**Background**

A security and utilities operator patrols fences, pipelines and power lines from small vans, with one pilot to each van. It needs a hexacopter that carries a stabilised zoom camera on every flight and sometimes a second load, such as a loudspeaker or a gas sensor. About 100 aircraft a year are planned.

**Goals**

- Hover for 21 minutes (0.35 h) with the camera and no second load, drawing 1.6 kW.
- Carry a further 3 kg. Its brackets take M4 screws in two rows 155 mm apart.
- Give 80 N of thrust at each rotor at full power, for gusts.
- Travel in a van space of 650 x 650 x 800 mm with batteries, camera and propellers on. One person makes it ready without tools or loose parts.
- Show its outline at night with white lights.

**Constraints**

- Mass ready to fly, with batteries and camera but no second load: 12.7 kg.
- Span over the turning propellers: at most 2 m, to suit the landing pad.
- Battery supply: 44.4 V nominal.
- The camera is given: 610 g, 12 V, four M3 threads on a 32 mm circle. It sweeps a radius of 65 mm about its pan axis and reaches 120 mm below its mounting face.
- The camera stays at least 250 mm above the ground, for landings in grass.
- On the ground the aircraft mustn't tip over when tilted 20 degrees in any direction.
- It survives landings at 3 g with the 3 kg load.
- It flies in rain showers.
- Build cost: at most 8,000 euros without the camera.

The designer's answer:

**What the brief's numbers ask**

The pieces add up to about 14.3 kg: rotors 1.9, arms 4.5, frame and landing gear 3.6, packs 3.7, camera 0.6. That is an estimate, and already over the target. I size everything for it, and for 17.3 kg with the load.

Three load cases govern:

- Full thrust of 80 N at one rotor.
- A 3 g landing: 17.3 x 9.81 x 3 / 4 = 127 N on each leg.
- Hover, at 140 N in all.

**Rotors that fit a 2 m pad**

On a 1,200 mm rotor circle, neighbours stand about 600 mm apart. Propellers of 580 mm leave about 18 mm between tips and span 1,770 mm. Their discs total 1.585 m², so ideal hover power is 140^1.5 / √(2 x 1.225 x 1.585) = 840 W. At an assumed 53% overall efficiency that is 1.6 kW.

Propellers of 450 mm would need about 2.1 kW and give only 16 minutes. Propellers of 650 mm would span about 1,980 mm and use up the pad.

The motors drive directly. A belt would allow a smaller motor, but adds a wearing part and more bearings to each of six arms. The motor gives 2.4 N m at its peak, for 80 N. Torque follows thrust, so hover takes 2.4 x 23.4 / 80 = 0.7 N m, and 0.85 N m with the load, against 1.1 N m rated. Two 698 bearings carry each rotor. The lower one takes the lift, and a wave spring removes the play with 40 N.

Each blade turns on a 5 mm shoulder screw, so it can fold toward the body. At 5,800 rpm it pulls an estimated 1.8 kN. Over a 12 mm brass bush in an 8 mm thick eye that is 19 MPa, and 48 MPa at the eye's edge. Whether warm, moist nylon bears that for the blade's life has to be worked out and spin-tested.

**Arms that fold downward**

The fold pin stands 188 mm from the centre and the motor 427 mm beyond it. Folded sideways, the arms would still measure about 1 m across. Folded upward, they would stand about 1,060 mm high. Folded down until plumb, they hang beside the landing gear with their lamps 127 mm above the floor. The package is then about 580 x 535 x 712 mm.

**A fold joint that is stiff and passes the wires**

Full thrust bends the open joint with 80 x 0.419 = 33.5 N m. A lever latch would hold at one point and show its wear as play. I use a union nut instead: an aluminium collar on an M38 x 1.5 thread, which draws two 36 mm butt faces together and sleeves the joint. If the collar carried the whole moment, it would see 12 MPa. It lets go after six turns by hand and stays on the arm.

The pin's eye has play, so the butt faces alone place the open arm. Disc springs press two friction linings with 1.3 kN: 1,300 x 0.35 x 0.0056 x 2 = 5.1 N m. An arm's weight asks about 4 N m, so it stays where it is let go.

A straight way runs through both halves over the pin. At the 15.5 mm width of an XT60 plug it is 9.2 mm high, and the plug is 8.2.

**Tubes, plates and the price of carbon**

The cost aim decides the structural material. Plates and tubes are phenolic laminate, not carbon fibre. The arm tube is 30 mm outside and 27 inside. Where the hinge piece ends inside it, stress is 80 x 358 / 912 mm³ = 31 MPa. The price is stiffness: at 7 GPa, full thrust bends the tube by about 13 mm.

The arms rise 8.5 degrees. Their root sockets sit between two 2.5 mm plates, 44 mm apart. Thrust loads each plate with about 850 N, and a 10 mm boss in each plate takes it as 39 MPa of bearing pressure, which keeps this shear off the screws.

On each tube's end an aluminium pod holds the motor and cools its controller. A white lamp closes the tube.

**Packs, camera and load below the body**

Two six-cell 16 Ah packs in series give 44.4 V and 710 Wh. They stand on edge on a tray, under the frame. Four bent channels of 2 mm aluminium carry the tray, with their cheeks across the craft. Their stiffness lengthwise is estimated at 2,000 N/mm. With 7.7 kg hanging there, sway lies near 80 Hz.

Broaching nuts in the tray take the second load, on 155 x 114 mm. The camera's plate stands on four silicone dampers and is wider than the 52 mm hole that the camera hangs through, so it can't drop.

**Standing tall and wide**

Packs and camera under the body call for tall legs. Fixed skids do this without a drive, and the folded arms need the height anyway. The centre of gravity lies about 580 mm up. A 20 degree tilt therefore needs 211 mm of support each way, and the skids give 250 lengthwise and 272 sideways.

The legs are 16 mm tubes splayed 20 degrees. Without a cross brace, a 3 g landing would bend them at the socket's mouth with 127 x 185 / 227 mm³ = 104 MPa, about all that the laminate bears. With a brace 280 mm above the floor, the worst place is just below it: 127 x 96 / 227 = 54 MPa.

**Power and wiring**

Hover takes 1,600 / 44.4 = 36 A. At the peak each arm draws 42 A, within the XT60's 60 A peak. The packs' plugs stand in the open, where rain could reach their contacts. A rubber boot therefore grips each plug and presses on the pack's face, and silicone fills the plug's back round its leads. The main leads rise through grommets, one of them also through a current sensor, to a distribution board between the plates. Each arm's supply and throttle wires run inside its tube, with slack for the fold. Radio and regulator lie on an aluminium belly cover in the rotors' wash. The compass sits in the antenna on a 60 mm mast, away from the power wires.

**Processes for a hundred aircraft**

- Shells, canopy and tees: sintered from nylon powder, since 100 to 400 a year don't repay their moulds.
- Blades, controller covers and lenses: injection-moulded, at 600 or more of each a year.
- Pods: sawn from extrusions that already have the tube's saddle, then milled.
- Joint and motor pieces: turned and milled, with bearing seats cut in one chucking.
- Plates: routed. Tubes: sawn, and all but the mast drilled in jigs.

**Assembly and service**

Pods are closed on the bench. The bottom plate takes root sockets, lower shell, hangers, distribution board and belly cover, then the landing gear. The arms follow, and their plugs are drawn through the joints on a pull wire. Top plate, upper shell, canopy, tray, packs, camera and propellers come next, and the pack plugs go in last, with their boots on.

Four screws free the canopy. Two windows in the top plate let a hand reach every plug and fuse on the distribution board.

**Check against the brief**

- Hover 21 minutes at 1.6 kW: 0.8 x 710 / 1,600 = 0.355 h by estimate, 1% over the need at an assumed efficiency: not shown. The draw has to be tested, with some 30 W for electronics and lamps, and the weight saving must give the margin.
- 3 kg load: the M4 rows fit at 155 mm. Sway near 80 Hz is above hover speed, but rotors at full power (97 Hz) run through it; to be tested.
- 80 N a rotor: to be tested. Six give 2.8 times the loaded weight.
- Van space: met, about 580 x 535 x 712 mm in 650 x 650 x 800.
- Made ready without loose parts: met, collars and blades stay on. Without tools: not shown. Full thrust asks well over 33.5 / 0.018 = 1.9 kN to keep a joint's faces shut, since at that force they already tip on their edge; the collar's torque for that has to be worked out.
- Lights: six fitted; visibility to be tested.
- 12.7 kg: missed, by about 1.6 kg. Pods, joint pieces and frame must shed it through thinner walls and pockets; how far strength and cooling allow that has to be worked out, and it costs milling time.
- Span: met, 1,770 mm of 2,000.
- 44.4 V: met, 2 x 22.2 V.
- Camera mounting: met, four M3 screws on 32 mm, and 12 V from the regulator.
- Camera height: met, about 325 mm against 250, with the camera rolled 40 degrees.
- 20 degree tilt: met by estimate, about 23 degrees.
- 3 g landing: about half of the laminate's strength in the legs, if all four share it. One skid alone gives 2 x 54 = 108 MPa, about all that it bears. The legs need a thicker wall, to be worked out and then tested.
- Rain: missed. Canopy, arm roots and pack plugs are sealed, but the belly is open round hangers and main leads. These gaps need seals that follow the sloping shell and still let hangers and leads through at assembly. Their shape has to be worked out, and the whole then tested in rain.
- Cost: not shown; parts and labour have to be priced against 8,000 euros before release. Laminate instead of carbon, and printed shells, serve it.

Weak spots, all still open:

- The arms are soft, which the flight controller's tuning must allow for. Their natural frequency has to be worked out for it.
- Nothing senses an unlocked collar. The pilot must see it reach its home mark. Each joint therefore needs a switch that closes only when the collar is home, and the motors mustn't start until all six are closed; this adds wiring at every arm. Where the switch sits beside the root seal, and how its wires pass that seal, has to be worked out.
- All arms at their peak draw 252 A. The packs give 240 A continuously and their plugs carry 110 A, so full power is for short gusts only. After 5 s above 70 A the flight controller cuts the current back to that, because the motors reach their rated torque at 36 x (1.1 / 0.7)^1.5 = 71 A. Hover with the load takes 36 x (17.3 / 14.3)^1.5 = 48 A, so the aircraft still holds its height. Whether plugs and motors bear 252 A for 5 s has to be tested.
- Looking straight down, the camera has the front brace in its wide view. The operator must be asked whether that will do; if not, the brace must move.

The model that follows doesn't have the collar switches, the belly's seals, the thicker legs or the weight saving yet. Switches, seals and legs must be in before it is released for flight. The weight saving holds up the series, but not the first test flights.

design.py (build123d, millimetres) builds the pieces and their assembly, and ends with product, the parts list, where each made piece names the folder of its shop programs. Its other words: bodies: what moves as one, the first standing still; joins: how the copies of a body hold; joints: a tree, each at 0 in the pose drawn; stops: copies that meet at the end of a range; couples: gears, screws, belts and cables; cables: drawn only; order: each copy with the way it comes from, and how far; show: about six seconds of the product at work; carries: the load of its use; yearly: how many are made in a year; spec: the ratings, loads, sizes and flows of such a product; drives: what moves each axis; tools: tool points with their payload; balances: it walks, flies, swims or balances. Part 1 of 4:

FILE: design.py
"""Patrol hexacopter: six folding arms with direct-drive rotors, tall skids, a tray and a ball camera."""

import functools
from math import atan2, cos, degrees, hypot, pi, radians, sin, sqrt, tan

from build123d import *


# ---------------------------------------------------------------- layout
HEADING = -90  # all sizes are in the craft's own frame, nose to -y and first arm on +x; it stands turned by this
ARM_COUNT, ROTOR_CIRCLE, DIHEDRAL = 6, 1200, 8.5
ROOT_R, ROOT_Z = 155, 598  # where an arm's axis leaves the body; arm pieces run along X from here
BELL_TOP = 58  # over the arm's axis; pod pieces stand about the motor's axis
MOTOR_X = (ROTOR_CIRCLE / 2 - ROOT_R + BELL_TOP * sin(radians(DIHEDRAL))) / cos(radians(DIHEDRAL))
ROTOR_POSE = [(87, 8, -7), (91, -1, -1), (90, 1, -3), (92, 7, -5), (86, 5, -7), (94, 5, -4)]
PITCH = {2: 0.4, 2.5: 0.45, 3: 0.5, 4: 0.7, 5: 0.8}
CLEAR, SNUG = {2: 2.4, 2.5: 2.9, 3: 3.4}, 3.2  # SNUG: where an M3 screw also locates
INSERT_D, INSERT_L, SUNK_HEAD, RUBBER_GRIP = 4, 5, 6.7, 0.25
SPRING_DRAWN = 0.2  # a spring is drawn so far into what it presses on
GROMMET_BORE, GROMMET_SLIT = 4.2, 0.2  # a split grommet goes round its lead once the plug is through the hole

# ---------------------------------------------------------------- centre frame
PLATE_T, PLATE_GAP, BOTTOM_Z = 2.5, 44, 567
FLOOR_Z = BOTTOM_Z + PLATE_T
TOP_Z = FLOOR_Z + PLATE_GAP
DECK_Z = TOP_Z + PLATE_T
BOTTOM_PLAN = [(16, 138), (33, 126), (90, 93), (90, 24), (126, 24)]  # a quarter, from the tail round to the side
TOP_PLAN = [(16, 132), (32, 121), (90, 88), (90, 23), (120, 23)]
SPINE_W, HAND_WINDOW = 44, [(44, 68), (66, 38)]  # a window on each side of the spine lets a hand reach every plug and fuse
ROOT_SCREW_Y, ROOT_SCREWS_BELOW, ROOT_SCREWS_ABOVE, ROOT_TAP = 17.5, (108, 121), (101, 115), 6.5
ROOT_BOSS, ROOT_BOSS_D, ROOT_BOSS_H = (110, 0), 10, 2.2  # a boss in each plate takes the shear off the screws
POSTS = [(x, y) for x in (76, -76) for y in (26, -26)] + [(0, 122), (0, -122)]
POST_D, POST_FLOOR = 10, 3
LEAD_HOLES, LEAD_HOLE_D = [(26, 119), (-26, 119)], 11
BELLY_LEAD, BELLY_LEAD_D = (-58, -30), 14  # the regulator's feed and the radio's loom

# ---------------------------------------------------------------- shells and canopy
WALL, SEAM_Z, RIM_Z, BELLY_Z, CANOPY_Z = 2, 598, 632, 552, 634
PLAN = [(22, 155), (38, 128), (94, 96)]
HULL = [(BELLY_Z, [(14, 126), (28, 116), (82, 84)]), (565, [(19, 145), (38, 128), (94, 96)]), (584, PLAN), (RIM_Z, PLAN)]
# Nacelle rows: radius, half width, bottom, top, lower and upper corner.
CORNER_NACELLE = [(110, 28, 568, 628, 10, 10), (152, 28, 568, 628, 10, 10), (ROOT_R, 25, 571, 625, 9, 9)]
SIDE_TOP = 631
SIDE_NACELLE = [(84, 30, 561, SIDE_TOP, 5, 13), (100, 30, 561, SIDE_TOP, 5, 13), (130, 30, 561, SIDE_TOP, 5, 4), (141, 29, 568, SIDE_TOP, 10, 3), (152, 29, 568, SIDE_TOP, 10, 3), (ROOT_R, 26, 571, 628, 9, 3)]
NACELLE_BEADS, BEAD_H = {"side": (96, 99), "corner": (146, 152)}, 1  # a raised band round each nacelle, from radius to radius
NACELLE_STUDS, STUD_D, STUD_H = [(140, y) for y in (-7, 0, 7)], 3.5, 1
HATCH = [(22, 122), (76, 88)]
SEAL_BORE = 38.6
# Canopy spine rows: y, half width, crest. Flank rows: y, half width at the rim, shoulder's half width and height.
SPINE = [(-152, 16, 644), (-135, 24, 659), (-100, 36, 677), (-50, 47, 688), (0, 50, 690), (50, 46, 684), (100, 36, 671), (135, 24, 655), (152, 16, 643)]
FLANK = [(-155, 22, 14, 639), (-128, 38, 30, 650), (-96, 94, 47, 663), (-86, 94, 49, 665), (-83, 94, 48, 662), (-68, 94, 50, 665), (-64, 94, 53, 669), (0, 94, 56, 671), (52, 94, 52, 666), (96, 94, 44, 657), (128, 38, 30, 647), (155, 22, 14, 639)]
CANOPY_SCREWS = [(x, y) for x in (84, -84) for y in (42, -42)]
CANOPY_SEAT, CANOPY_GASKET_T, CANOPY_BOSS_D, CANOPY_RING_D = 637, 3, 9, 15
WELL_D, WELL_BOSS_D, DRAIN_W, DRAIN_H = 7, 11, 3, 2.5  # each screw's well is walled up to the skin, and drains outward through the skirt
TONGUE_GAP, TONGUE_T, TONGUE_H = 0.4, 1.2, 4
SWITCH_Z, SWITCH_D, SWITCH_PITCH, SWITCH_THREAD, SWITCH_L = 622, 8, 0.75, 10, 16
LOUVRE_YS, LOUVRE_T, LOUVRE = (-58, -50, -42), 3, [(40, 674), (46, 677), (58, 669), (58, 666), (50, 669)]  # three blind louvres on each shoulder
# Radio and regulator lie on an aluminium cover in the belly, in the shade and in the rotors' wash
BELLY_W, BELLY_L, BELLY_T, BELLY_WINDOW, BELLY_BOSS_H = 110, 176, 1.5, (44, 74), 8
BELLY_SCREWS = [(x, y) for x in (49, -49) for y in (79, -79)]
# The camera's lead and the two antenna leads go down beside the packs. Their holes pass the camera's 10 x 6 plug and an SMA plug
DROP_LEADS, DROP_LEAD_D, DROP_SEAT_D = [(71, -12), (-71, -12)], 13, 17

# ---------------------------------------------------------------- fold joint; turned outlines are (along, radius)
# The collar is a union nut: it screws onto the socket, and its lip draws the hinge piece's barrel against the socket's nose.
SOCKET_BACK, SOCKET_FRONT, SOCKET_W, SOCKET_ROOM, SOCKET_ROOM_R, SOCKET_BORE, SOCKET_BORE_R = -56, -32, 42, -12, 16, 17, 14
# The eye is wider than its pin, so that the butt faces alone place the open arm
BUTT_X, PIN_X, PIN_Z, LUG_EYE = 40, 32, -8, 6.4
# The folded arm hangs plumb, and its butt face lies flat on a level stop under each cheek. Stop and pin bear 80 N m, which is 190 N at the motor
FOLD, CHIN_R, STOP_L = 90 + DIHEDRAL, BUTT_X - PIN_X, 10.5
LUG_W, LUG_R, FORK_W, FORK_X, FORK_Z, FORK_LEAD = 6.5, 7, 9, 20, 0, 1.5
# The brake: four disc springs, two and two, press a keyed shoe on the lug, and the lug on the far cheek, with 1.3 kN.
# Two linings of 5.6 mean radius, at a friction of 0.35, hold 5.1 N m; the arm's weight asks 4 at most, so it stays where it is let go
LINING_D, LINING_BORE, LINING_T = 2 * LUG_R, 8, 0.5
SHOE_T, SHOE_H, SHOE_KEY_W, SHOE_KEY_L, SHOE_PLAY, SHOE_WEAR = 1.2, 4.6, 8, 12, 0.08, 0.3
DISC_D, DISC_BORE, DISC_T, DISC_FREE, DISC_NEST, DISC_ROOM = 12.5, 6.2, 0.7, 1, 2, 2.95
# The pin's shoulder doesn't seat, so it takes up tolerance and wear: it is turned in until the level arm needs 3 N at its motor to go down
FOLD_PIN_D, FOLD_PIN_L, FOLD_THREAD, FOLD_THREAD_L, FOLD_HEAD_D, FOLD_HEAD_H, FOLD_TAKE_UP = 6, 18, 5, 6, 10, 2.5, 0.75
FOLD_BORE, DISC_POCKET, DISC_CONE = FOLD_PIN_D + 0.1, DISC_D + 0.3, (DISC_ROOM + SPRING_DRAWN) / 2 - DISC_NEST * DISC_T
LUG_END, LUG_YS = PIN_X - LUG_R, (LINING_T - FORK_W / 2, LINING_T - FORK_W / 2 + LUG_W)
SHOE_Y = LUG_YS[1] + LINING_T
DISC_FLOOR, PIN_SEAT = SHOE_Y + SHOE_H - SHOE_WEAR, SHOE_Y + SHOE_H + DISC_ROOM
PIN_FLOOR = PIN_SEAT - FOLD_PIN_L - FOLD_TAKE_UP
NECK_R, NOSE_R, COLLAR_X, COLLAR_END = 19, 18, 8, 53
# One straight cable way runs through both halves, with a flat floor over lug and brake. It is 9.2 high at the width of an XT60 plug, 15.5 x 8.2
WAY_R, WAY_Z, WAY_FLOOR, WAY_CORNER, WAY_BREAK, HINGE_BORE, BUTT_WALL = 10.8, 1, -0.7, 3.2, 0.3, 22, 6
SEAL_GROOVE, SEAL_ROOT = (-8, -4), 16.9  # for an O-ring 33 x 3
BRAKE_GROOVE, BRAKE_ROOT = (9, 11.7), 17.55  # for a greased O-ring 35 x 2 that seals the collar's mouth and keeps it from shaking loose
LIP_GROOVE, LIP_ROOT = (50, 52), 14.05  # for a greased O-ring 28 x 1.5 that keeps rain out of the collar's upper end
HOME_MARK, HOME_ROOT = (COLLAR_X - 1, COLLAR_X), NECK_R - 0.3  # the collar is home when its mouth has reached this groove
THREAD_X, THREAD_END, COLLAR_THREAD, COLLAR_PITCH, COLLAR_TRAVEL = 12, 21, 2 * NECK_R, 1.5, 39
MOUTH_R, SLEEVE_X, COLLAR_BORE_R, LIP_X, LIP_R = 19.3, 23.5, NOSE_R + 0.05, 49, 15.3
TUBE_D, TUBE_WALL, TUBE_L = 30, 1.5, 434
PLUG_R, PLUG_END, PLUG_SCREW_X = 13.4, 101, 95
SOCKET_OUT = [(SOCKET_FRONT, NECK_R), (THREAD_END - 1, NECK_R), (THREAD_END, NOSE_R), (BUTT_X - 0.5, NOSE_R), (BUTT_X, NOSE_R - 0.5)]
SOCKET_IN = [(SOCKET_BACK, SOCKET_ROOM_R + 1), (SOCKET_BACK + 1, SOCKET_ROOM_R), (SOCKET_ROOM, SOCKET_ROOM_R), (SOCKET_ROOM, SOCKET_BORE_R), (SOCKET_BORE, SOCKET_BORE_R)]
HINGE_OUT = [(LUG_END, NOSE_R), (LIP_X - 0.5, NOSE_R), (LIP_X, NOSE_R - 0.5), (LIP_X, TUBE_D / 2), (COLLAR_END, TUBE_D / 2), (COLLAR_END, PLUG_R), (PLUG_END - 1, PLUG_R), (PLUG_END, PLUG_R - 0.5)]
COLLAR_OUT = [(COLLAR_X, 21), (COLLAR_X + 0.5, 21.5), (37, 21.5), (38, 20.5), (COLLAR_END - 0.3, 20.5), (COLLAR_END, 20.2)]
COLLAR_IN = [(COLLAR_X, MOUTH_R + 0.5), (COLLAR_X + 1, MOUTH_R), (THREAD_X, MOUTH_R), (THREAD_X, NECK_R), (THREAD_END, NECK_R), (THREAD_END, MOUTH_R), (SLEEVE_X, MOUTH_R),
             (SLEEVE_X, COLLAR_BORE_R), (LIP_X, COLLAR_BORE_R), (LIP_X, LIP_R + 0.5), (LIP_X + 0.8, LIP_R), (COLLAR_END, LIP_R)]

# ---------------------------------------------------------------- pod
TUBE_END = COLLAR_END + TUBE_L - MOTOR_X
CASE_X, SADDLE_X, POD_END, POD_W = -138, -36, 28, 35
SPLIT, CASE_Z, PLATFORM_Z, CASE_TOP, EAR_Z, CAP_R = 0.5, 9, 22, 31, -7, 17.4
RIB_XS, RIB_D, RIB_BLEND = [-28 + 16 * k for k in range(4)], 7, 4.1
FOOT_END, SNOUT_R, SNOUT_L, SNOUT_TOP = -130, 10, 4, 24  # at its inner end the case has a foot on the tube and a round snout
CLAMP_SCREWS = [(x, s * POD_W / 2) for x in (RIB_XS[0], RIB_XS[-1]) for s in (1, -1)]
KEY_SCREW_X, KEY_SEAT, HEAD_ROOM, CLAMP_TAP, COVER_TAP = 22, -17, 6.4, 7.5, 5.5
BAY_X, BAY_L, BAY_W, BAY_Z, BAY_R, LEDGE_X, LEDGE_Y = -87, 86, 29, 17, 3.2, 34, 6.5  # controller bay
WIRE_X, WIRE_D, WIRE_BUSH_L, PHASE_SLOT_W, PHASE_SLOT_Z = -119, 18, 8, 17, 22.5  # the pod's plugs pass the wire hole
POWER_D, THIN_D = 3.6, 2  # 14 AWG silicone wire for supply and phases; two-core lead for throttle and lamp
PHASE_YS, PHASE_Z, PHASE_SEAL_T, PHASE_SEAL_GRIP = (-5.1, 0, 5.1), 26.4, 3, 0.5
ESC_L, ESC_W, ESC_T, ESC_Z, ESC_SCREWS = 83, 27, 1.6, 19, [(-38, -10), (38, 10)]  # about the bay's middle
PUTTY_L, PUTTY_W, PUTTY_T, PUTTY_X = 52, 25, 2.5, -20  # the board squeezes it by a fifth
ESC_FEEDS = {"plus": (-36, -3.3), "minus": (-36, 3.3), "signal": (-30.5, 3), "lamp": (-30.5, -2.5)}
ESC_PHASES, ESC_WIRE_HOLE = [(38, -9), (38, -3), (38, 3)], 2.3
COVER_SCREWS = [(x, y) for x in (CASE_X + 4, SADDLE_X - 4) for y in (11.5, -11.5)]
GASKET_T, COVER_Z, COVER_T, COVER_BOSS_D = 2, 32.3, 1.6, 5  # the cover sits on four bosses, which limit the gasket's squeeze
# Cover humps, from the cover's underside: (from x, to x, half width, height) at the foot and at the top.
COVER_HUMPS = [[(-130.5, -43.5, 15.5, 0), (-124, -53, 10, 10)], [(-131, -90, 16.2, 0), (-123, -98, 9.5, 13)]]
COVER_RIB_YS, COVER_RIB_T, COVER_RIB = (-5, 0, 5), 1.2, [(-98.5, 9.5), (-98.5, 12.8), (-97, 12.8), (-89, 9.5)]  # ribs on the taller hump's outer slope
MOTOR_PCD, MOTOR_SEAT, PILOT_D, PILOT_H, RETAINER_ROOM, RETAINER_FLOOR = 32, 17, 18.9, 1.5, 14, 19

# ---------------------------------------------------------------- motor, 62 x 18 stator, 24 slots, 28 poles
MOTOR_R, BASE_RIM, BASE_FLOOR, BASE_HUB_R, BASE_RIM_R = 35, 29.5, 24.5, 19.5, 33
STACK_Z, STACK_H, STATOR_R, POST_R, POST_TOP, SLOTS, POLES = 31, 18, 31, 12.5, 52, 24, 28
BEARING_D, BEARING_BORE, BEARING_W = 19, 8, 6  # 698 ball bearing
BEARING_ZS, BEARING_SEAT_R, SLIDING_SEAT_R, LAND_R = (24, POST_TOP - BEARING_W), (BEARING_D - 0.01) / 2, (BEARING_D + 0.01) / 2, 8
VENT_R, VENT_D = 26.5, 9
VENTS = [(VENT_R * cos(radians(a)), VENT_R * sin(radians(a))) for a in (60, 90, 120, 240, 270, 300)]
RING_Z, RING_TOP, RING_R, MAGNET_R, BELL_Z, BELL_WEB = 30, 56.5, 33.5, 31.4, 53, 56
RING_SEAM, HUB_PILOT_D = 0.8, 13
SHAFT_SEAT_D, SHAFT_HEAD_D, SHAFT_HEAD_H, RETAINER_D, RETAINER_BORE, RETAINER_T = 10, HUB_PILOT_D - 0.03, 2, 11, 4.2, 1.5
SHAFT_END, SHAFT_TAP, SHAFT_PRESS = BEARING_ZS[0] + 0.5, 9, 0.03
# The retainer clamps both inner rings and the spacer against the shaft's shoulder. The lower bearing is fast and takes the lift;
# the upper one slides in its seat, and a wave spring under it takes the play out of both with 40 N.
# The spring is wound crest to crest, with six working turns: 31 N/mm over 1.3 mm, and 760 MPa in its strip.
PRELOAD_BORE, PRELOAD_D, PRELOAD_STRIP, PRELOAD_T, PRELOAD_FREE = 2 * LAND_R + 0.4, 18.8, 0.3, 4, 5.3
PRELOAD_TURNS, PRELOAD_WAVES = 6, 4.5
PRELOAD_Z = BEARING_ZS[1] - PRELOAD_T
SPACER_Z, SPACER_BORE = BEARING_ZS[0] + BEARING_W, BEARING_BORE + 0.1
SPACER_L = BEARING_ZS[1] - SPACER_Z
SPACER_COLLAR, SPACER_COLLAR_R = (SPACER_L / 2 - 1, SPACER_L / 2 + 1), LAND_R - 0.25  # it keeps the spacer in line until the shaft is through
SPACER_OUT = [(0, RETAINER_D / 2), (SPACER_COLLAR[0], RETAINER_D / 2), *((z, SPACER_COLLAR_R) for z in SPACER_COLLAR), (SPACER_COLLAR[1], RETAINER_D / 2), (SPACER_L, RETAINER_D / 2)]
BASE_OUT = [(PLATFORM_Z, MOTOR_R - 0.5), (PLATFORM_Z + 0.5, MOTOR_R), (BASE_RIM, MOTOR_R), (BASE_RIM, BASE_HUB_R), (STACK_Z, BASE_HUB_R), (STACK_Z, POST_R - 0.02), (POST_TOP - 0.5, POST_R - 0.02), (POST_TOP, POST_R - 0.5)]
BASE_IN = [(PLATFORM_Z, 10), (PLATFORM_Z + 0.5, BEARING_SEAT_R), (SPACER_Z, BEARING_SEAT_R), (SPACER_Z, LAND_R), (PRELOAD_Z, LAND_R),
           (PRELOAD_Z, SLIDING_SEAT_R), (POST_TOP - 0.3, SLIDING_SEAT_R), (POST_TOP, 9.8)]
BELL_OUT = [(BELL_Z, RING_R - 0.4), (BELL_Z + 0.4, RING_R - 0.02), (RING_TOP, RING_R - 0.02), (RING_TOP, MOTOR_R), (BELL_TOP - 0.5, MOTOR_R), (BELL_TOP, MOTOR_R - 0.5)]
SHAFT_OUT = [(SHAFT_END, 3.6), (SHAFT_END + 0.4, BEARING_BORE / 2), (POST_TOP, BEARING_BORE / 2), (POST_TOP, 4.8), (POST_TOP + 0.6, (SHAFT_SEAT_D + SHAFT_PRESS) / 2),
             (BELL_TOP, (SHAFT_SEAT_D + SHAFT_PRESS) / 2), (BELL_TOP, SHAFT_HEAD_D / 2), (BELL_TOP + SHAFT_HEAD_H - 0.4, SHAFT_HEAD_D / 2), (BELL_TOP + SHAFT_HEAD_H, SHAFT_HEAD_D / 2 - 0.4)]

# ---------------------------------------------------------------- propeller, 580 across, 280 pitch
PIVOT_X, PIVOT_D, PIVOT_L, PIVOT_THREAD, PIVOT_HEAD_D, HUB_D, HUB_PCD, HUB_BAR, HUB_BLOCK = 23, 5, 14, 5, 10, 28, 20, 8, 10.4
HUB_EYE, HUB_END_R, HUB_PILOT_H, PIVOT_BORE = 10, 9, SHAFT_HEAD_H + 0.3, PIVOT_D + 0.1
# At 5,800 rpm a blade pulls 1.8 kN: 19 MPa on its bush and 48 MPa at the eye's edge
BLADE_ROOT_R, BLADE_ROOT_T, BLADE_ROOT_L, NYLON_T, HUB_CAP_T = 11.5, 8, 12, 1, 2.5
CORE_W, CORE_END, CORE_WALL = 13, 21, 1.5  # the shank is cored from below between two flanges
BUSH_D, BUSH_PROUD, BUSH_WAIST, BUSH_WAIST_R = 12, 0.5, 2, 5.6  # moulded in; its proud end centres the wave spring
WAVE_BORE, WAVE_D, WAVE_STRIP, WAVE_T, WAVE_FREE = 12.5, 18, 0.25, 0.8, 1.3  # the spring presses with 50 N
HUB_H = HUB_BAR + NYLON_T + BLADE_ROOT_T + WAVE_T
BLADE_Z = BELL_TOP + HUB_BAR + NYLON_T + BLADE_ROOT_T / 2
BLADE_SWING = 96
BLADE_EDGE = 1  # the edges are as thick as a mould will fill
# Blade rows: distance from the pivot, leading edge, trailing edge, thickness, pitch angle.
BLADE = [(BLADE_ROOT_L, 11.4, -11.4, 7.8, 0), (22, 11.8, -12, 6.3, 8), (36, 15.5, -18.5, 5.5, 17), (64, 21, -27, 4.5, 19), (108, 22, -23, 3.8, 16), (178, 20, -15, 3, 13), (233, 17, -9, 2.3, 11), (256, 13, -5, 1.8, 10), (267, 6, -2, 1.4, 10)]

# ---------------------------------------------------------------- tip lamp, from the tube's end
LAMP_R, LAMP_FLANGE, LAMP_FACE, LAMP_PLUG, LAMP_SPIGOT_R = 17, 2, 6, 12, 14.9
LAMP_SEAL_X, LAMP_SEAL_W, LAMP_SEAL_ROOT = 4, 2, 13.8  # groove for an O-ring 27 x 1.5
LAMP_BOARD_D, LAMP_BOARD_T, LAMP_SCREW_Y, LAMP_TAP, LENS_TIP, LENS_SEAT, LENS_SCREW_L = 28, 1, 9, 4, 13, 11, 8
HOLDER_OUT = [(-LAMP_PLUG, PLUG_R - 0.5), (1 - LAMP_PLUG, PLUG_R), (0, PLUG_R), (0, LAMP_R), (LAMP_FLANGE, LAMP_R), (LAMP_FLANGE, LAMP_SPIGOT_R), (LAMP_FACE - 0.3, LAMP_SPIGOT_R), (LAMP_FACE, LAMP_SPIGOT_R - 0.3)]
HOLDER_BORE, LAMP_PLUG_WAY, PH_SOCKET_H = 18, 12, 6  # room for the board's JST PH socket and the pod's plug
HOLDER_IN = [(-LAMP_PLUG, HOLDER_BORE / 2), (-1, HOLDER_BORE / 2), (-1, LAMP_PLUG_WAY / 2), (LAMP_FACE, LAMP_PLUG_WAY / 2)]

# ---------------------------------------------------------------- landing gear
TRACK, SPLAY, LEG_Y, BRACE_Z = 544, 20, 57, 280
LEG_D, BRACE_D, SKID_D, GEAR_WALL, SKID_L = 16, 14, 18, 1.5, 500
SLEEVE_D, SLEEVE_L, SKID_PLUG_T = 34, 98, 3
SKID_Z, SLEEVE_WALL = SLEEVE_D / 2, (SLEEVE_D - SKID_D + 0.6) / 2
TEE_WALL, TEE_L, TEE_REACH, TEE_BOLT, TEE_EAR, TEE_SEAT, TEE_SLIT = 2.5, 48, 42, 35, 13, 9, 1.5
TEE_PLAY, TEE_LEAD, NUT_POCKET = 0.2, 0.7, 5.7
# A spring pin through each bore and its tube carries the load, and sets track, level and the skid's place; the bolts only take up the play
TEE_PIN_D, TEE_PIN_L, TEE_PIN_Z, TEE_PIN_GRIP = 3, 22, 25, 0.04
BRACE_START = 14
SKID_TEE, BRACE_TEE = (SKID_D, LEG_D, 0), (LEG_D, BRACE_D, -SPLAY)  # run, branch, and the run's lean
# A hanger is a channel: its two cheeks stand across the craft and take the load's sway, and each is screwed on by a tab at both ends.
# The four give 2,500 N/mm sideways and 2,000 lengthwise, which puts the sway of packs, camera and payload over 80 Hz.
HANGER_T, HANGER_W, HANGER_X, HANGER_TOP_X, HANGER_FOOT_X, HANGER_R = 2, 40, 90, 61, 68, 2
HANGER_BEND = HANGER_R + HANGER_T
HANGER_WINDOW, CLINCH_D = (24, 492, 555, 8), 4.2  # width, bottom, top, corner
CHEEK_STEP, TAB_END, TAB_GAP, BOLT_WAY = (542, 554), HANGER_X - HANGER_BEND - 0.5, 10, 7  # the cheeks widen over the packs; the leg's bolt and nut pass them
LEG_TOP_Z = BOTTOM_Z - HANGER_T
LEG_TOP_X = TRACK / 2 - (LEG_TOP_Z - SKID_Z) * tan(radians(SPLAY))
LEG_SCREWS, LEG_TAP = [(x, y) for x in (65, 81) for y in (12, -12)], 6.5
LEG_FLANGE = (HANGER_TOP_X, 86, 32)  # from x, to x, width
LEG_BOSS_D, LEG_SHOULDER, LEG_BOSS_END, LEG_SEAT, LEG_BOLT, LEG_SLIT_L, LEG_SLIT_W = 21, 10, 42, 7, 30, 20, 1.5  # down the leg
LEG_FLAT, LEG_PLAY, LEG_LEAD = 9.6, 0.05, 0.5  # seats for the bolt's head and nut; the bore's play and lead-in
LEG_SPAN = (LEG_TOP_Z - SKID_Z) / cos(radians(SPLAY))
LEG_L = LEG_SPAN - LEG_SEAT - SKID_D / 2 - TEE_WALL
BRACE_X = TRACK / 2 - (BRACE_Z - SKID_Z) * tan(radians(SPLAY))
BRACE_L = 2 * (BRACE_X - BRACE_START)

# ---------------------------------------------------------------- tray and camera
TRAY_TOP, TRAY_PLAN = 457, [(70, 111), (74, 88), (90, 80)]
TRAY_Z = TRAY_TOP - PLATE_T
# The rated load hangs from four M4 nuts in the tray, one in each hanger's foot: 155 across, as payload rails are spaced, and 114 along.
# The nearest stand 90 from the pan axis and the gimbal sweeps 65, so a load's brackets pass beside the camera
LOAD_X, LOAD_THREAD, LOAD_NUT_HOLE, LOAD_NUT_D, LOAD_NUT_H, LOAD_NUT_SHANK = 155 / 2, 4, 6.4, 8.7, 2, 1.5
LOAD_NUT_GRIP = 0.09  # the knurl's teeth stand 0.2 out, and are drawn as their mean
LOAD_Z = 300  # a load's middle, under the camera and between the braces
TRAY_SCREWS = [(LOAD_X, 11), (LOAD_X, -11)]
TRAY_SLOT_W, TRAY_SLOT_L, TRAY_COLUMNS, TRAY_ROWS = 4, 28, (-42, -21, 0, 21, 42), (-72, -22, 22, 72)
TRAY_END_COLUMNS, TRAY_END_ROWS = (-44, 0, 44), (-104, -95, 95, 104)
RAIL_D, RAIL_L, RAIL_Y, RAIL_SCREW_X = 12, 204, 104, 64
TRAY_HOLES = [(x, y) for x in (10.5, -10.5) for y in (47, -47)]
PAN_Y, PAN_Z, BALL_Y, BALL_Z, BALL_R = -12, 424, -27, 368, 36
DAMPER_NECK, DAMPER_H = 7, 10
# The payload plate hangs under the tray on four posts. The gimbal's plate stands on it on four dampers, and is too wide for the hole that the gimbal
# hangs through, so the camera can't drop
PAYLOAD_W, PAYLOAD_L, PAYLOAD_EYE, PAYLOAD_DROP = 80, 110, 52, 20
PAYLOAD_POSTS = [(x, y) for x in (31, -31) for y in (47, -47)]
PAYLOAD_Z = TRAY_Z - PAYLOAD_DROP - PLATE_T
GIMBAL_DAMPERS = [(x, y) for x in (31, -31) for y in (30, -30)]
GIMBAL_PLATE_Z, GIMBAL_PCD, GIMBAL_R = PAYLOAD_Z + PLATE_T + DAMPER_H, 32, 23
# The radio's two antennas point down from the tray, clear of plates and packs
WHIPS, WHIP_D, WHIP_L, SMA_D, SMA_PITCH, SMA_L = [(-79, 26), (-79, -26)], 8, 52, 6.35, 25.4 / 36, 7

# ---------------------------------------------------------------- antenna
MAST_AT, MAST_D, MAST_WALL, MAST_L, MAST_SEAT = (144, 21), 12, 1, 60, 4
MAST_BORE, MAST_BOSS_D = MAST_D + 0.1, MAST_D + 3
LEAD_WAY, LEAD_BUSH_L = MAST_D - 2 * MAST_WALL, 4  # mast, foot and shell pass an SMA plug, 9.2 over its corners, and then the compass's JST GH beside its lead
# The foot is a bar across the nacelle's end, with a round seat for one screw; the other goes into an ear of the shell. From the mast's axis:
FOOT_T, FOOT_H, FOOT_SCREWS = 3, 18, [(-6, -20), (2, 29)]
FOOT_BAR, FOOT_SEAT_D, FOOT_BLEND = ((-9, 9), (-45, 35)), 24, 5.2
MAST_EAR, MAST_EAR_T = ((-4, 8), (4, 35)), 8

# ---------------------------------------------------------------- electrics
# The two packs stand on edge on the tray, with foam under and between them. One strap goes lengthwise round each, and two go across both; every strap passes the tray at a pack's foot
PACK_W, PACK_L, PACK_H, PACK_SOCKET, PACK_PAD_T, MAIN_D = 63, 190, 75, 8, 2, 8
PACK_X, PACK_Z, PACK_PIN, PACK_PLUG_X, PACK_PLUG_L = (PACK_W + PACK_PAD_T) / 2, TRAY_TOP + PACK_PAD_T + PACK_H / 2, 7.5, 24, 20
PACK_PLUG_GRIP = 0.04
PLUG_BOOT_WALL, PLUG_BOOT_L = 3, 10  # the plugs stand in the open, so a boot keeps rain out of their contacts
STRAP_W, STRAP_T, STRAP_X, STRAP_Y, STRAP_SPAN = 20, 1.5, 46, 75, 2 * PACK_W + PACK_PAD_T
PDB_FLAT, PDB_T, PDB_LIFT, PDB_SCREWS = 50, 2, 8, [(0, 48), (0, -48), (20, 0), (-20, 0)]
PDB_TOP = FLOOR_Z + PDB_LIFT + PDB_T
PDB_MAINS, PDB_MAIN_HOLE, PDB_FEEDS, PDB_LOOM, PDB_THROTTLE = [(10, 16), (-10, 16)], 6, [(38, -22), (-38, -22)], (33, 19), (43, 13.5)
ARM_SOCKET_R, ARM_PLUG_END, XT_W, XT_H, XT_PIN, XT_PINS_R, XT_TONGUE = 33, 62, 15.5, 8.2, 3.6, 33.6, 8  # XT60, for boards
SENSOR_AT, LEAD_Z = (14, 84), 592
PILOT_PLATE_L, PILOT_DAMPERS, TAPE_T = 132, [(x, y) for x in (14, -14) for y in (58, -58)], 2
PILOT_PLATE_Z = DECK_Z + DAMPER_H
PILOT_Z = PILOT_PLATE_Z + PLATE_T
RECEIVER_Y, MODULE_Y, RADIO_Y, REGULATOR_Y, CASE_TAP = -96, 96, 22, -50, 6
RADIO, RADIO_SCREWS = (76, 59, 11), [(x, y) for x in (32, -32) for y in (24, -24)]
REGULATOR, REGULATOR_SCREWS = (48, 22, 11), [(19, 0), (-19, 0)]
CASE_SCREWS = [(x, y + RADIO_Y) for x, y in RADIO_SCREWS] + [(x, y + REGULATOR_Y) for x, y in REGULATOR_SCREWS]


# ================================================================ sketches and features that several pieces share
def whole(quarter):
    """The outline that a quarter gives when it is mirrored about both axes."""
    side = quarter + [(x, -y) for x, y in reversed(quarter)]
    return (side + [(-x, y) for x, y in reversed(side)])[::-1]


def inset(points, by):
    """An anticlockwise outline with every side moved inward."""
    out = []
    for a, b, c in zip(points[-1:] + points[:-1], points, points[1:] + points[:1]):
        m, n = (Vector(p[1] - q[1], q[0] - p[0]).normalized() for p, q in ((a, b), (b, c)))
        shift = (m + n) * (by / (1 + m.dot(n)))
        out.append((b[0] + shift.X, b[1] + shift.Y))
    return out


def outline(points, plane=Plane.XY, corner=0):
    with BuildSketch(plane) as sketch:
        Polygon(*points, align=None)
        if corner:
            fillet(sketch.vertices(), corner)
    return sketch.sketch


def band(points, outer, inner, plane):
    with BuildSketch(plane) as sketch:
        Polygon(*inset(points, outer), align=None)
        Polygon(*inset(points, inner), align=None, mode=Mode.SUBTRACT)
    return sketch.sketch


def half_section(outside, inside=None, plane=Plane.ZX):
    """A turned piece's half section, about Z, or about X on Plane.XY."""
    inside = inside or [(outside[0][0], 0), (outside[-1][0], 0)]
    return outline(inside + outside[::-1], plane)


def ring_section(start, end, inner, outer, plane=Plane.ZX):
    return half_section([(start, outer), (end, outer)], [(start, inner), (end, inner)], plane)


def level(z):
    return Plane.XY.offset(z)


def bolt_circle(pcd, count=4, start=45):
    return [(pcd / 2 * cos(radians(start + 360 * k / count)), pcd / 2 * sin(radians(start + 360 * k / count))) for k in range(count)]


def round_arms(points):
    """Points given beside the first arm, repeated at all six."""
    return [tuple(Vector(*p).rotate(Axis.Z, 360 * k / ARM_COUNT))[:2] for k in range(ARM_COUNT) for p in points]


def at_legs(points):
    return [(sx * x, sy * LEG_Y + y) for sx in (1, -1) for sy in (1, -1) for x, y in points]


def root_screws(radii):
    return [(r, s * ROOT_SCREW_Y) for r in radii for s in (1, -1)]


def rounds(plane, points, d, length, mode=Mode.SUBTRACT):
    """Holes, or with Mode.ADD bosses, from a plane along its normal."""
    with BuildSketch(plane) as sketch:
        with Locations(*points):
            Circle(d / 2)
    extrude(sketch.sketch, length, mode=mode)


def tapped(plane, points, size, depth):
    """Blind tapped holes into a face: the thread, and the tap drill two pitches further."""
    rounds(plane, points, size, -depth)
    rounds(plane, points, size - PITCH[size], -depth - 2 * PITCH[size])


def block(x, y, z, corner=0, mode=Mode.ADD):
    """A box between two values on each axis, its upright edges rounded."""
    extrude(outline([(x[0], y[0]), (x[1], y[0]), (x[1], y[1]), (x[0], y[1])], level(z[0]), corner), z[1] - z[0], mode=mode)


def both(half):
    return (-half, half)


ORIGIN = [(0, 0)]
ARM_FRAME = Pos(ROOT_R, 0, ROOT_Z) * Rot(0, -DIHEDRAL, 0)
LEG_FRAME = Pos(LEG_TOP_X, 0, LEG_TOP_Z) * Rot(0, -SPLAY, 0)


# ================================================================ centre frame
def make_bottom_plate():
    with BuildPart() as plate:
        extrude(outline(whole(BOTTOM_PLAN), corner=3), PLATE_T)
        rounds(Plane.XY, round_arms(root_screws(ROOT_SCREWS_BELOW)) + at_legs(LEG_SCREWS) + POSTS + PDB_SCREWS, CLEAR[3], PLATE_T)
        rounds(Plane.XY, round_arms([ROOT_BOSS]), ROOT_BOSS_D, PLATE_T)
        rounds(Plane.XY, LEAD_HOLES, LEAD_HOLE_D, PLATE_T)
        rounds(Plane.XY, [BELLY_LEAD], BELLY_LEAD_D, PLATE_T)
    return plate.part


def make_top_plate():
    half = [(SPINE_W / 2, HAND_WINDOW[0][1]), *HAND_WINDOW]
    window = outline([(x, -y) for x, y in half] + half[::-1], corner=8)
    with BuildPart() as plate:
        extrude(outline(whole(TOP_PLAN), corner=3), PLATE_T)
        rounds(Plane.XY, round_arms(root_screws(ROOT_SCREWS_ABOVE)) + POSTS, CLEAR[3], PLATE_T)
        rounds(Plane.XY, round_arms([ROOT_BOSS]), ROOT_BOSS_D, PLATE_T)
        rounds(Plane.XY, PILOT_DAMPERS, DAMPER_NECK, PLATE_T)
        for turn in (0, 180):
            extrude(window.rotate(Axis.Z, turn), PLATE_T, mode=Mode.SUBTRACT)
    return plate.part


def make_autopilot_plate():
    with BuildPart() as plate:
        block(both(SPINE_W / 2), both(PILOT_PLATE_L / 2), (0, PLATE_T), 8)
        rounds(Plane.XY, PILOT_DAMPERS, DAMPER_NECK, PLATE_T)
        block(both(10), both(30), (0, PLATE_T), 6, Mode.SUBTRACT)
    return plate.part


# ================================================================ shells
def nacelle_row(r, half, z0, z1, low, high, wall):
    half, z0, z1, low, high = half - wall, z0 + wall, z1 - wall, low - 0.6 * wall, high - 0.6 * wall
    side = [(half - low, z0), (half, z0 + low), (half, z1 - high), (half - high, z1)]
    return outline(side + [(-y, z) for y, z in reversed(side)], Plane.YZ.offset(r))


@functools.cache
def hull(wall=0):
    """The body's skin, or with a wall the room inside it."""
    with BuildPart() as skin:
        lift = {BELLY_Z: wall, RIM_Z: -wall, HULL[1][0]: wall / 2}
        loft([outline(inset(whole(plan), wall), level(z + lift.get(z, 0))) for z, plan in HULL], ruled=True)
        for k in range(ARM_COUNT):
            rows = CORNER_NACELLE if k % 3 else SIDE_NACELLE
            if wall:
                rows = rows[:-2] + [(rows[-2][0] - wall, *rows[-2][1:])]
            loft([nacelle_row(*row, wall).rotate(Axis.Z, 360 * k / ARM_COUNT) for row in rows], ruled=True)
    return skin.part


@functools.cache
def hollow_hull():
    with BuildPart() as shell:
        add(hull())
        for k in range(ARM_COUNT):
            turn, (start, end) = 360 * k / ARM_COUNT, NACELLE_BEADS["corner" if k % 3 else "side"]
            _, *section = (CORNER_NACELLE if k % 3 else SIDE_NACELLE)[0]
            extrude(nacelle_row(start, *section, -BEAD_H).rotate(Axis.Z, turn), end - start)
            if k % 3:
                rounds(level(CORNER_NACELLE[0][3]).rotated((0, 0, turn)), NACELLE_STUDS, STUD_D, STUD_H, Mode.ADD)
        add(hull(WALL), mode=Mode.SUBTRACT)
        for k in range(ARM_COUNT):  # a seat for each arm's O-ring
            across = Plane(Rot(0, 0, 360 * k / ARM_COUNT) * ARM_FRAME * Rot(0, 90, 0))
            rounds(across.offset(-10), ORIGIN, SEAL_BORE + 2 * WALL, 6, Mode.ADD)
            rounds(across.offset(-11), ORIGIN, SEAL_BORE, 20)
    return shell.part


def make_upper_shell():
    foot_screws = [(MAST_AT[0] + x, MAST_AT[1] + y) for x, y in FOOT_SCREWS]
    with BuildPart() as shell:
        add(hollow_hull())
        split(bisect_by=level(SEAM_Z), keep=Keep.TOP)
        extrude(outline(whole(HATCH), level(RIM_Z), 8), -2 * WALL, mode=Mode.SUBTRACT)
        rounds(level(DECK_Z), POSTS, POST_D, RIM_Z - DECK_Z, Mode.ADD)
        rounds(level(DECK_Z), POSTS, CLEAR[3], POST_FLOOR)
        rounds(level(DECK_Z + POST_FLOOR), POSTS, HEAD_ROOM, RIM_Z - DECK_Z)
        rounds(level(CANOPY_Z), CANOPY_SCREWS, CANOPY_BOSS_D, -9, Mode.ADD)
        rounds(level(CANOPY_Z), CANOPY_SCREWS, INSERT_D, -7)
        block(*([at + v for v in span] for at, span in zip(MAST_AT, MAST_EAR)), (SIDE_TOP - MAST_EAR_T, SIDE_TOP), 2)
        rounds(level(SIDE_TOP - 1), foot_screws[:1], 9, -7, Mode.ADD)
        rounds(level(SIDE_TOP), foot_screws, INSERT_D, -6.5)
        rounds(level(SIDE_TOP), [MAST_AT], LEAD_WAY, -MAST_EAR_T)
        rounds(Plane.XZ.offset(-PLAN[0][1]), [(0, SWITCH_Z)], SWITCH_D + 0.3, 2 * WALL)
    return shell.part


def seam_plan(wall):
    """The body's outline at its seam, so far in from the skin."""
    with BuildSketch() as plan:
        Polygon(*inset(whole(PLAN), wall), align=None)
        for k in range(ARM_COUNT):
            *rows, (end, half, *_), _ = CORNER_NACELLE if k % 3 else SIDE_NACELLE
            side = [(r, w - wall) for r, w, *_ in rows] + [(end - wall, half - wall)]
            Polygon(*[(r, -y) for r, y in side], *side[::-1], align=None, rotation=360 * k / ARM_COUNT)
    return plan.sketch


def tongue(wall, z):
    with BuildSketch(level(z)) as strip:
        add(seam_plan(wall))
        add(seam_plan(WALL + TONGUE_GAP + TONGUE_T), mode=Mode.SUBTRACT)
        with PolarLocations(ROOT_R, ARM_COUNT):
            Rectangle(30, SEAL_BORE + 2 * (WALL + TONGUE_GAP), mode=Mode.SUBTRACT)
    return strip.sketch


def make_lower_shell():
    with BuildPart() as shell:
        add(hollow_hull())
        split(bisect_by=level(SEAM_Z), keep=Keep.BOTTOM)
        extrude(tongue(WALL / 2, SEAM_Z), -TONGUE_H)
        extrude(tongue(WALL + TONGUE_GAP, SEAM_Z), TONGUE_H)  # it locates the upper shell, and turns rain out of the seam
        under = (BELLY_Z - 1, BOTTOM_Z)
        block(both(BELLY_WINDOW[0]), both(BELLY_WINDOW[1]), under, 6, Mode.SUBTRACT)
        rounds(level(BELLY_Z), BELLY_SCREWS, CANOPY_BOSS_D, BELLY_BOSS_H, Mode.ADD)
        rounds(level(BELLY_Z), BELLY_SCREWS, INSERT_D, BELLY_BOSS_H - 1)
        for x in both(25):
            block((x - 9, x + 9), (108, 131), under, 6, Mode.SUBTRACT)  # main leads
        for x in ((HANGER_TOP_X - 1, HANGER_X + 1), (-HANGER_X - 1, 1 - HANGER_TOP_X)):
            for y in both(LEG_Y):
                block(x, (y - HANGER_W / 2 - 1, y + HANGER_W / 2 + 1), under, 1, Mode.SUBTRACT)  # legs
        rounds(level(BELLY_Z), DROP_LEADS, DROP_SEAT_D, PLATE_T, Mode.ADD)  # the grommets' seats are as thick as the tray
        rounds(level(BELLY_Z), DROP_LEADS, DROP_LEAD_D, PLATE_T)
        rounds(level(BELLY_Z), POSTS, POST_D, BOTTOM_Z - BELLY_Z, Mode.ADD)
        rounds(level(BOTTOM_Z), POSTS, CLEAR[3], -POST_FLOOR)
        rounds(level(BOTTOM_Z - POST_FLOOR), POSTS, HEAD_ROOM, BELLY_Z - BOTTOM_Z)
    return shell.part


def make_belly_cover():
    with BuildPart() as cover:
        block(both(BELLY_W / 2), both(BELLY_L / 2), (0, BELLY_T), 6)
        rounds(Plane.XY, BELLY_SCREWS + CASE_SCREWS, CLEAR[3], BELLY_T)
    return cover.part


def spine_row(y, half, crest):
    edge, foot = crest - 0.3 * half, CANOPY_Z - 5
    with BuildSketch(Plane.XZ.offset(-y)) as row:
        with BuildLine():
            Polyline((-half, edge), (-half, foot), (half, foot), (half, edge))
            ThreePointArc((half, edge), (0, crest), (-half, edge))
        make_face()
    return row.sketch


def flank_row(y, rim, shoulder, height, wall):
    cheek = wall * (2.2 if abs(y) >= PLAN[-1][1] else 1)  # the cheeks slant, so their wall is wider across
    skirt = min(CANOPY_Z + 9, height - 2) - wall * 0.7
    side = [(rim - cheek, CANOPY_Z - 4 - wall), (rim - cheek, CANOPY_Z + 1), (rim - 3 - cheek, skirt), (shoulder - cheek / 2, height - wall)]
    end = wall if abs(y) == PLAN[0][1] else 0
    return outline(side + [(-x, z) for x, z in reversed(side)], Plane.XZ.offset(-y + (end if y > 0 else -end)))


def dome(wall=0):
    """The canopy's skin: a smooth spine between faceted flanks."""
    with BuildPart() as skin:
        loft([flank_row(*row, wall) for row in FLANK], ruled=True)
        ends = {SPINE[0][0]: wall, SPINE[-1][0]: -wall}
        loft([spine_row(y + ends.get(y, 0), half - wall, crest - (0.3 if y in ends else 1.15) * wall) for y, half, crest in SPINE])
    return skin.part


def canopy_room():
    """The room under the skin, less a boss round each screw's well and a web from there to the skirt."""
    inside, top = dome(WALL), max(crest for *_, crest in SPINE)
    with BuildPart() as room:
        add(inside)
        with BuildSketch(level(RIM_Z)):
            with Locations(*[(x + WELL_BOSS_D / 2 * x / abs(x), y) for x, y in CANOPY_SCREWS]):
                SlotCenterToCenter(WELL_BOSS_D, WELL_BOSS_D)
        extrude(amount=top - RIM_Z, mode=Mode.SUBTRACT)
    return room.part


def make_canopy():
    outside, inside = dome(), canopy_room()
    with BuildPart() as canopy:
        add(outside)
        for y in LOUVRE_YS:
            for side in (1, -1):
                extrude(outline([(side * x, z) for x, z in LOUVRE][::-side], Plane.XZ.offset(-y)), LOUVRE_T / 2, both=True)
        add(inside, mode=Mode.SUBTRACT)
        split(bisect_by=level(CANOPY_Z), keep=Keep.TOP)
        extrude(band(whole(PLAN), 1, 7, level(CANOPY_Z)), WALL)
        rounds(level(CANOPY_Z), CANOPY_SCREWS, CANOPY_RING_D, WALL, Mode.ADD)
        rounds(level(CANOPY_Z), CANOPY_SCREWS, CLEAR[3], 4)
        rounds(level(CANOPY_SEAT), CANOPY_SCREWS, WELL_D, 20)
        for x, y in CANOPY_SCREWS:
            block(sorted((x, x + WELL_BOSS_D * x / abs(x))), (y - DRAIN_W / 2, y + DRAIN_W / 2), (CANOPY_SEAT, CANOPY_SEAT + DRAIN_H), mode=Mode.SUBTRACT)
    return canopy.part


def make_canopy_gasket():
    with BuildPart() as gasket:
        extrude(band(whole(PLAN), 1, 5, Plane.XY), CANOPY_GASKET_T)
        with BuildSketch():  # a collar round each screw's boss
            with Locations(*CANOPY_SCREWS):
                RectangleRounded(CANOPY_RING_D, CANOPY_RING_D, 2)
        extrude(amount=CANOPY_GASKET_T)
        rounds(Plane.XY, CANOPY_SCREWS, CANOPY_BOSS_D + 0.4, CANOPY_GASKET_T)
    return gasket.part


# ================================================================ fold joint and arm
def socket_seat(z):
    """A plate's face, in the root socket's own coordinates."""
    return Plane(ARM_FRAME.inverse() * Pos(0, 0, z))


def stop_plane():
    """Upright and square to the fold pin, with its x level, in the root socket's own coordinates."""
    return Plane(Pos(PIN_X, 0, PIN_Z) * Rot(0, DIHEDRAL, 0) * Rot(90, 0, 0))


def cable_way(x):
    with BuildSketch(Plane.YZ.offset(x)) as section:
        with Locations((0, WAY_Z)):
            Circle(WAY_R)
        split(bisect_by=Plane.ZX.offset(WAY_FLOOR))
        fillet(section.vertices().group_by(Axis.Y)[0], WAY_CORNER)
    return section.sketch


def shoe_key(plane, play=0):
    """About the fold pin, and longer toward the body."""
    with BuildSketch(plane) as key:
        with Locations(((SHOE_KEY_W - SHOE_KEY_L) / 2, 0)):
            SlotOverall(SHOE_KEY_L - play, SHOE_KEY_W - play)
    return key.sketch


def on_pin(y):
    """Square to the fold pin, facing the near cheek."""
    return Plane((PIN_X, y, PIN_Z), x_dir=(1, 0, 0), z_dir=(0, 1, 0))

def make_root_socket():
    with BuildPart() as socket:
        block((SOCKET_BACK, SOCKET_FRONT), both(SOCKET_W / 2), both(30))
        split(bisect_by=socket_seat(TOP_Z), keep=Keep.BOTTOM)
        split(bisect_by=socket_seat(FLOOR_Z), keep=Keep.TOP)
        revolve(half_section(SOCKET_OUT, plane=Plane.XY), Axis.X)
        revolve(half_section(SOCKET_IN, plane=Plane.XY), Axis.X, mode=Mode.SUBTRACT)
        extrude(cable_way(SOCKET_BORE), BUTT_X - SOCKET_BORE, mode=Mode.SUBTRACT)
        for groove, root in ((SEAL_GROOVE, SEAL_ROOT), (BRAKE_GROOVE, BRAKE_ROOT), (HOME_MARK, HOME_ROOT)):
            revolve(ring_section(*groove, root, NECK_R + 1, Plane.XY), Axis.X, mode=Mode.SUBTRACT)
        block((FORK_X, BUTT_X + 5), both(FORK_W / 2), (-NECK_R - 1, FORK_Z), 3.2, Mode.SUBTRACT)
        mouth = [(BUTT_X - FORK_LEAD, FORK_W / 2), (BUTT_X + FORK_LEAD, FORK_W / 2 + 1)]
        extrude(outline([(x, -y) for x, y in mouth] + mouth[::-1], level(FORK_Z)), -NECK_R, mode=Mode.SUBTRACT)
        with BuildSketch(stop_plane()):  # the chin is rounded about the pin, and runs out into the stop
            Polygon((-STOP_L, -CHIN_R), (-STOP_L, -NOSE_R), (NOSE_R, -NOSE_R), (NOSE_R, NOSE_R * tan(radians(DIHEDRAL))), (0, 0), (0, -CHIN_R), align=None)
            Circle(CHIN_R, mode=Mode.SUBTRACT)
        extrude(amount=NECK_R, both=True, mode=Mode.SUBTRACT)
        extrude(shoe_key(on_pin(0)), NECK_R, mode=Mode.SUBTRACT)
        for d, bottom in ((DISC_POCKET, DISC_FLOOR), (FOLD_BORE, PIN_FLOOR), (FOLD_THREAD, -NECK_R)):
            rounds(on_pin(bottom), ORIGIN, d, NECK_R - bottom)
        for seat, radii in ((socket_seat(TOP_Z), ROOT_SCREWS_ABOVE), (socket_seat(FLOOR_Z).reverse(), ROOT_SCREWS_BELOW)):
            rounds(seat, [ROOT_BOSS], ROOT_BOSS_D - 0.1, ROOT_BOSS_H, Mode.ADD)
            tapped(seat, root_screws(radii), 3, ROOT_TAP)
    return socket.part


def make_hinge_piece():
    with BuildPart() as hinge:
        revolve(half_section(HINGE_OUT, plane=Plane.XY), Axis.X)
        revolve(ring_section(*LIP_GROOVE, LIP_ROOT, NECK_R, Plane.XY), Axis.X, mode=Mode.SUBTRACT)
        split(bisect_by=Plane.YZ.offset(BUTT_X))
        with BuildSketch(on_pin(LUG_YS[0])):
            Circle(LUG_R)
            Rectangle(CHIN_R, 2 * LUG_R, align=(Align.MIN, Align.CENTER))
            Circle(LUG_EYE / 2, mode=Mode.SUBTRACT)
        extrude(amount=LUG_W)
        with Locations(Plane.YZ.offset(PLUG_END)), Locations((0, WAY_Z)):
            CounterSinkHole(HINGE_BORE / 2, HINGE_BORE / 2 + WAY_BREAK, PLUG_END - BUTT_X - BUTT_WALL, 90)
        extrude(cable_way(BUTT_X), BUTT_WALL, mode=Mode.SUBTRACT)
        rounds(Plane.XY, [(PLUG_SCREW_X, 0)], 3, -NECK_R)
    return hinge.part


def make_brake_shoe():
    """Its key slides in the near cheek, so that it can't turn with the lug, and carries the pin there."""
    with BuildPart() as shoe:
        rounds(Plane.XY, ORIGIN, LINING_D, SHOE_T, Mode.ADD)
        extrude(shoe_key(Plane.XY, SHOE_PLAY), SHOE_H)
        rounds(Plane.XY, ORIGIN, FOLD_BORE, SHOE_H)
    return shoe.part


def make_lock_collar():
    with BuildPart() as collar:
        revolve(half_section(COLLAR_OUT, COLLAR_IN, Plane.XY), Axis.X)
    return collar.part


def make_arm_tube():
    with BuildPart() as tube:
        revolve(ring_section(COLLAR_END, COLLAR_END + TUBE_L, TUBE_D / 2 - TUBE_WALL, TUBE_D / 2, Plane.XY), Axis.X)
        rounds(Plane.XY, [(PLUG_SCREW_X, 0), (MOTOR_X + KEY_SCREW_X, 0)], SNUG, -TUBE_D)
        rounds(Plane.XY, [(MOTOR_X + WIRE_X, 0)], WIRE_D, TUBE_D)
    return tube.part


# ================================================================ pod
def ribbed_outline(start, z):
    with BuildSketch(level(z)) as sketch:
        with Locations(((start + POD_END) / 2, 0)):
            Rectangle(POD_END - start, POD_W)
        with Locations(*[(x, y) for x in RIB_XS for y in both(POD_W / 2)]):
            Circle(RIB_D / 2)
        fillet([v for v in sketch.vertices() if RIB_XS[0] < v.X < RIB_XS[-1]], RIB_BLEND)
        fillet([v for v in sketch.vertices() if abs(min(abs(v.X - RIB_XS[0]), abs(v.X - RIB_XS[-1])) - RIB_D / 2) < 0.01 and not RIB_XS[0] < v.X < RIB_XS[-1]], RIB_BLEND)
    return sketch.sketch


def in_bay(points):
    return [(BAY_X + x, y) for x, y in points]


def make_pod_housing():
    with BuildPart() as pod:
        extrude(ribbed_outline(CASE_X, SPLIT), CASE_TOP - SPLIT)
        with BuildSketch(level(SPLIT)) as snout:
            with Locations((CASE_X + SNOUT_R - SNOUT_L, 0)):
                Circle(SNOUT_R)
            with Locations((CASE_X, 0)):
                Rectangle(2 * SNOUT_R, POD_W, align=(Align.MIN, Align.CENTER))
            fillet([v for v in snout.vertices() if abs(v.X - CASE_X) < 0.01 and abs(v.Y) < SNOUT_R], RIB_BLEND)
        extrude(amount=SNOUT_TOP - SPLIT)
        block((FOOT_END, SADDLE_X), both(POD_W), (0, CASE_Z), mode=Mode.SUBTRACT)
        block((SADDLE_X, POD_END + 1), both(POD_W), (PLATFORM_Z, CASE_TOP), mode=Mode.SUBTRACT)
        rounds(Plane.YZ.offset(CASE_X - SNOUT_L), ORIGIN, TUBE_D, POD_END - CASE_X + SNOUT_L)
        block((BAY_X - BAY_L / 2, BAY_X + BAY_L / 2), both(BAY_W / 2), (ESC_Z, CASE_TOP), BAY_R, Mode.SUBTRACT)
        floor = [(BAY_L / 2, -BAY_W / 2), (BAY_L / 2, LEDGE_Y), (LEDGE_X, LEDGE_Y), (LEDGE_X, BAY_W / 2)]  # two corners stay as ledges for the board
        extrude(outline(in_bay(floor + [(-x, -y) for x, y in floor]), level(BAY_Z), BAY_R), ESC_Z - BAY_Z, mode=Mode.SUBTRACT)
        rounds(level(ESC_Z), in_bay(ESC_SCREWS), 2.5, -ESC_Z)
        rounds(Plane.XY, [(WIRE_X, 0)], WIRE_D, CASE_TOP)
        block((BAY_X, SADDLE_X + 1), both(PHASE_SLOT_W / 2), (PHASE_SLOT_Z, CASE_TOP), mode=Mode.SUBTRACT)
        rounds(level(PLATFORM_Z), ORIGIN, PILOT_D, PILOT_H, Mode.ADD)
        rounds(level(RETAINER_FLOOR), ORIGIN, RETAINER_ROOM, 10)
        rounds(Plane.XY, bolt_circle(MOTOR_PCD), HEAD_ROOM, MOTOR_SEAT)
        rounds(Plane.XY, bolt_circle(MOTOR_PCD), CLEAR[3], PLATFORM_Z)
        tapped(level(SPLIT).reverse(), CLAMP_SCREWS, 3, CLAMP_TAP)
        rounds(level(CASE_TOP), COVER_SCREWS, COVER_BOSS_D, COVER_Z - CASE_TOP, Mode.ADD)
        tapped(level(COVER_Z), COVER_SCREWS, 2.5, COVER_TAP)
    return pod.part


def make_pod_cap():
    with BuildPart() as cap:
        extrude(ribbed_outline(SADDLE_X, EAR_Z), -SPLIT - EAR_Z)
        rounds(Plane.YZ.offset(SADDLE_X), ORIGIN, 2 * CAP_R, POD_END - SADDLE_X, Mode.ADD)
        split(bisect_by=level(-SPLIT), keep=Keep.BOTTOM)
        rounds(Plane.YZ.offset(SADDLE_X), ORIGIN, TUBE_D, POD_END - SADDLE_X)
        rounds(Plane.XY, CLAMP_SCREWS, CLEAR[3], EAR_Z)
        rounds(level(EAR_Z), CLAMP_SCREWS, HEAD_ROOM, -POD_W)
        rounds(Plane.XY, [(KEY_SCREW_X, 0)], SNUG, -POD_W)
        rounds(level(KEY_SEAT), [(KEY_SCREW_X, 0)], HEAD_ROOM, -2)
    return cap.part


def hump(rows, wall=0):
    return [outline([(a + wall, wall - w), (b - wall, wall - w), (b - wall, w - wall), (a + wall, w - wall)], level(z - wall * 0.85 * (z > 0)), 3.5 - wall) for a, b, w, z in rows]


def make_controller_cover():
    with BuildPart() as cover:
        block((CASE_X, SADDLE_X), both(POD_W / 2), (0, COVER_T), 1)
        for rows in COVER_HUMPS:
            loft(hump(rows))
        for y in COVER_RIB_YS:
            extrude(outline(COVER_RIB[::-1], Plane.XZ.offset(-y)), COVER_RIB_T / 2, both=True)
        for rows in COVER_HUMPS:
            loft(hump(rows, 1.8), mode=Mode.SUBTRACT)
        rounds(Plane.XY, COVER_SCREWS, CLEAR[2.5], COVER_T)
    return cover.part


def make_cover_gasket():
    with BuildPart() as gasket:
        block((CASE_X, SADDLE_X), both(POD_W / 2), (0, GASKET_T), 1)
        block((BAY_X - BAY_L / 2, BAY_X + BAY_L / 2), both(BAY_W / 2), (0, GASKET_T), BAY_R, Mode.SUBTRACT)
        rounds(Plane.XY, COVER_SCREWS, COVER_BOSS_D + 0.2, GASKET_T)
    return gasket.part


def make_phase_seal():
    """Bedded in silicone, it shuts the slot round the three phase wires."""
    with BuildPart() as seal:
        block((PHASE_Z - CASE_TOP, PHASE_Z - PHASE_SLOT_Z), both(PHASE_SLOT_W / 2 + PHASE_SEAL_GRIP), (0, PHASE_SEAL_T))
        rounds(Plane.XY, [(0, y) for y in PHASE_YS], POWER_D, PHASE_SEAL_T)
    return seal.part


BUSH_HOLES = [((BAY_X + x - WIRE_X, y), POWER_D if name in ("plus", "minus") else THIN_D) for name, (x, y) in ESC_FEEDS.items()]


def make_wire_bush():
    """A bung on the pod's four leads: it grips them, and shuts the wire hole in housing and tube."""
    with BuildPart() as bush:
        rounds(Plane.XY, ORIGIN, WIRE_D + 2 * RUBBER_GRIP, WIRE_BUSH_L, Mode.ADD)
        for at, d in BUSH_HOLES:
            rounds(Plane.XY, [at], d, WIRE_BUSH_L)
    return bush.part
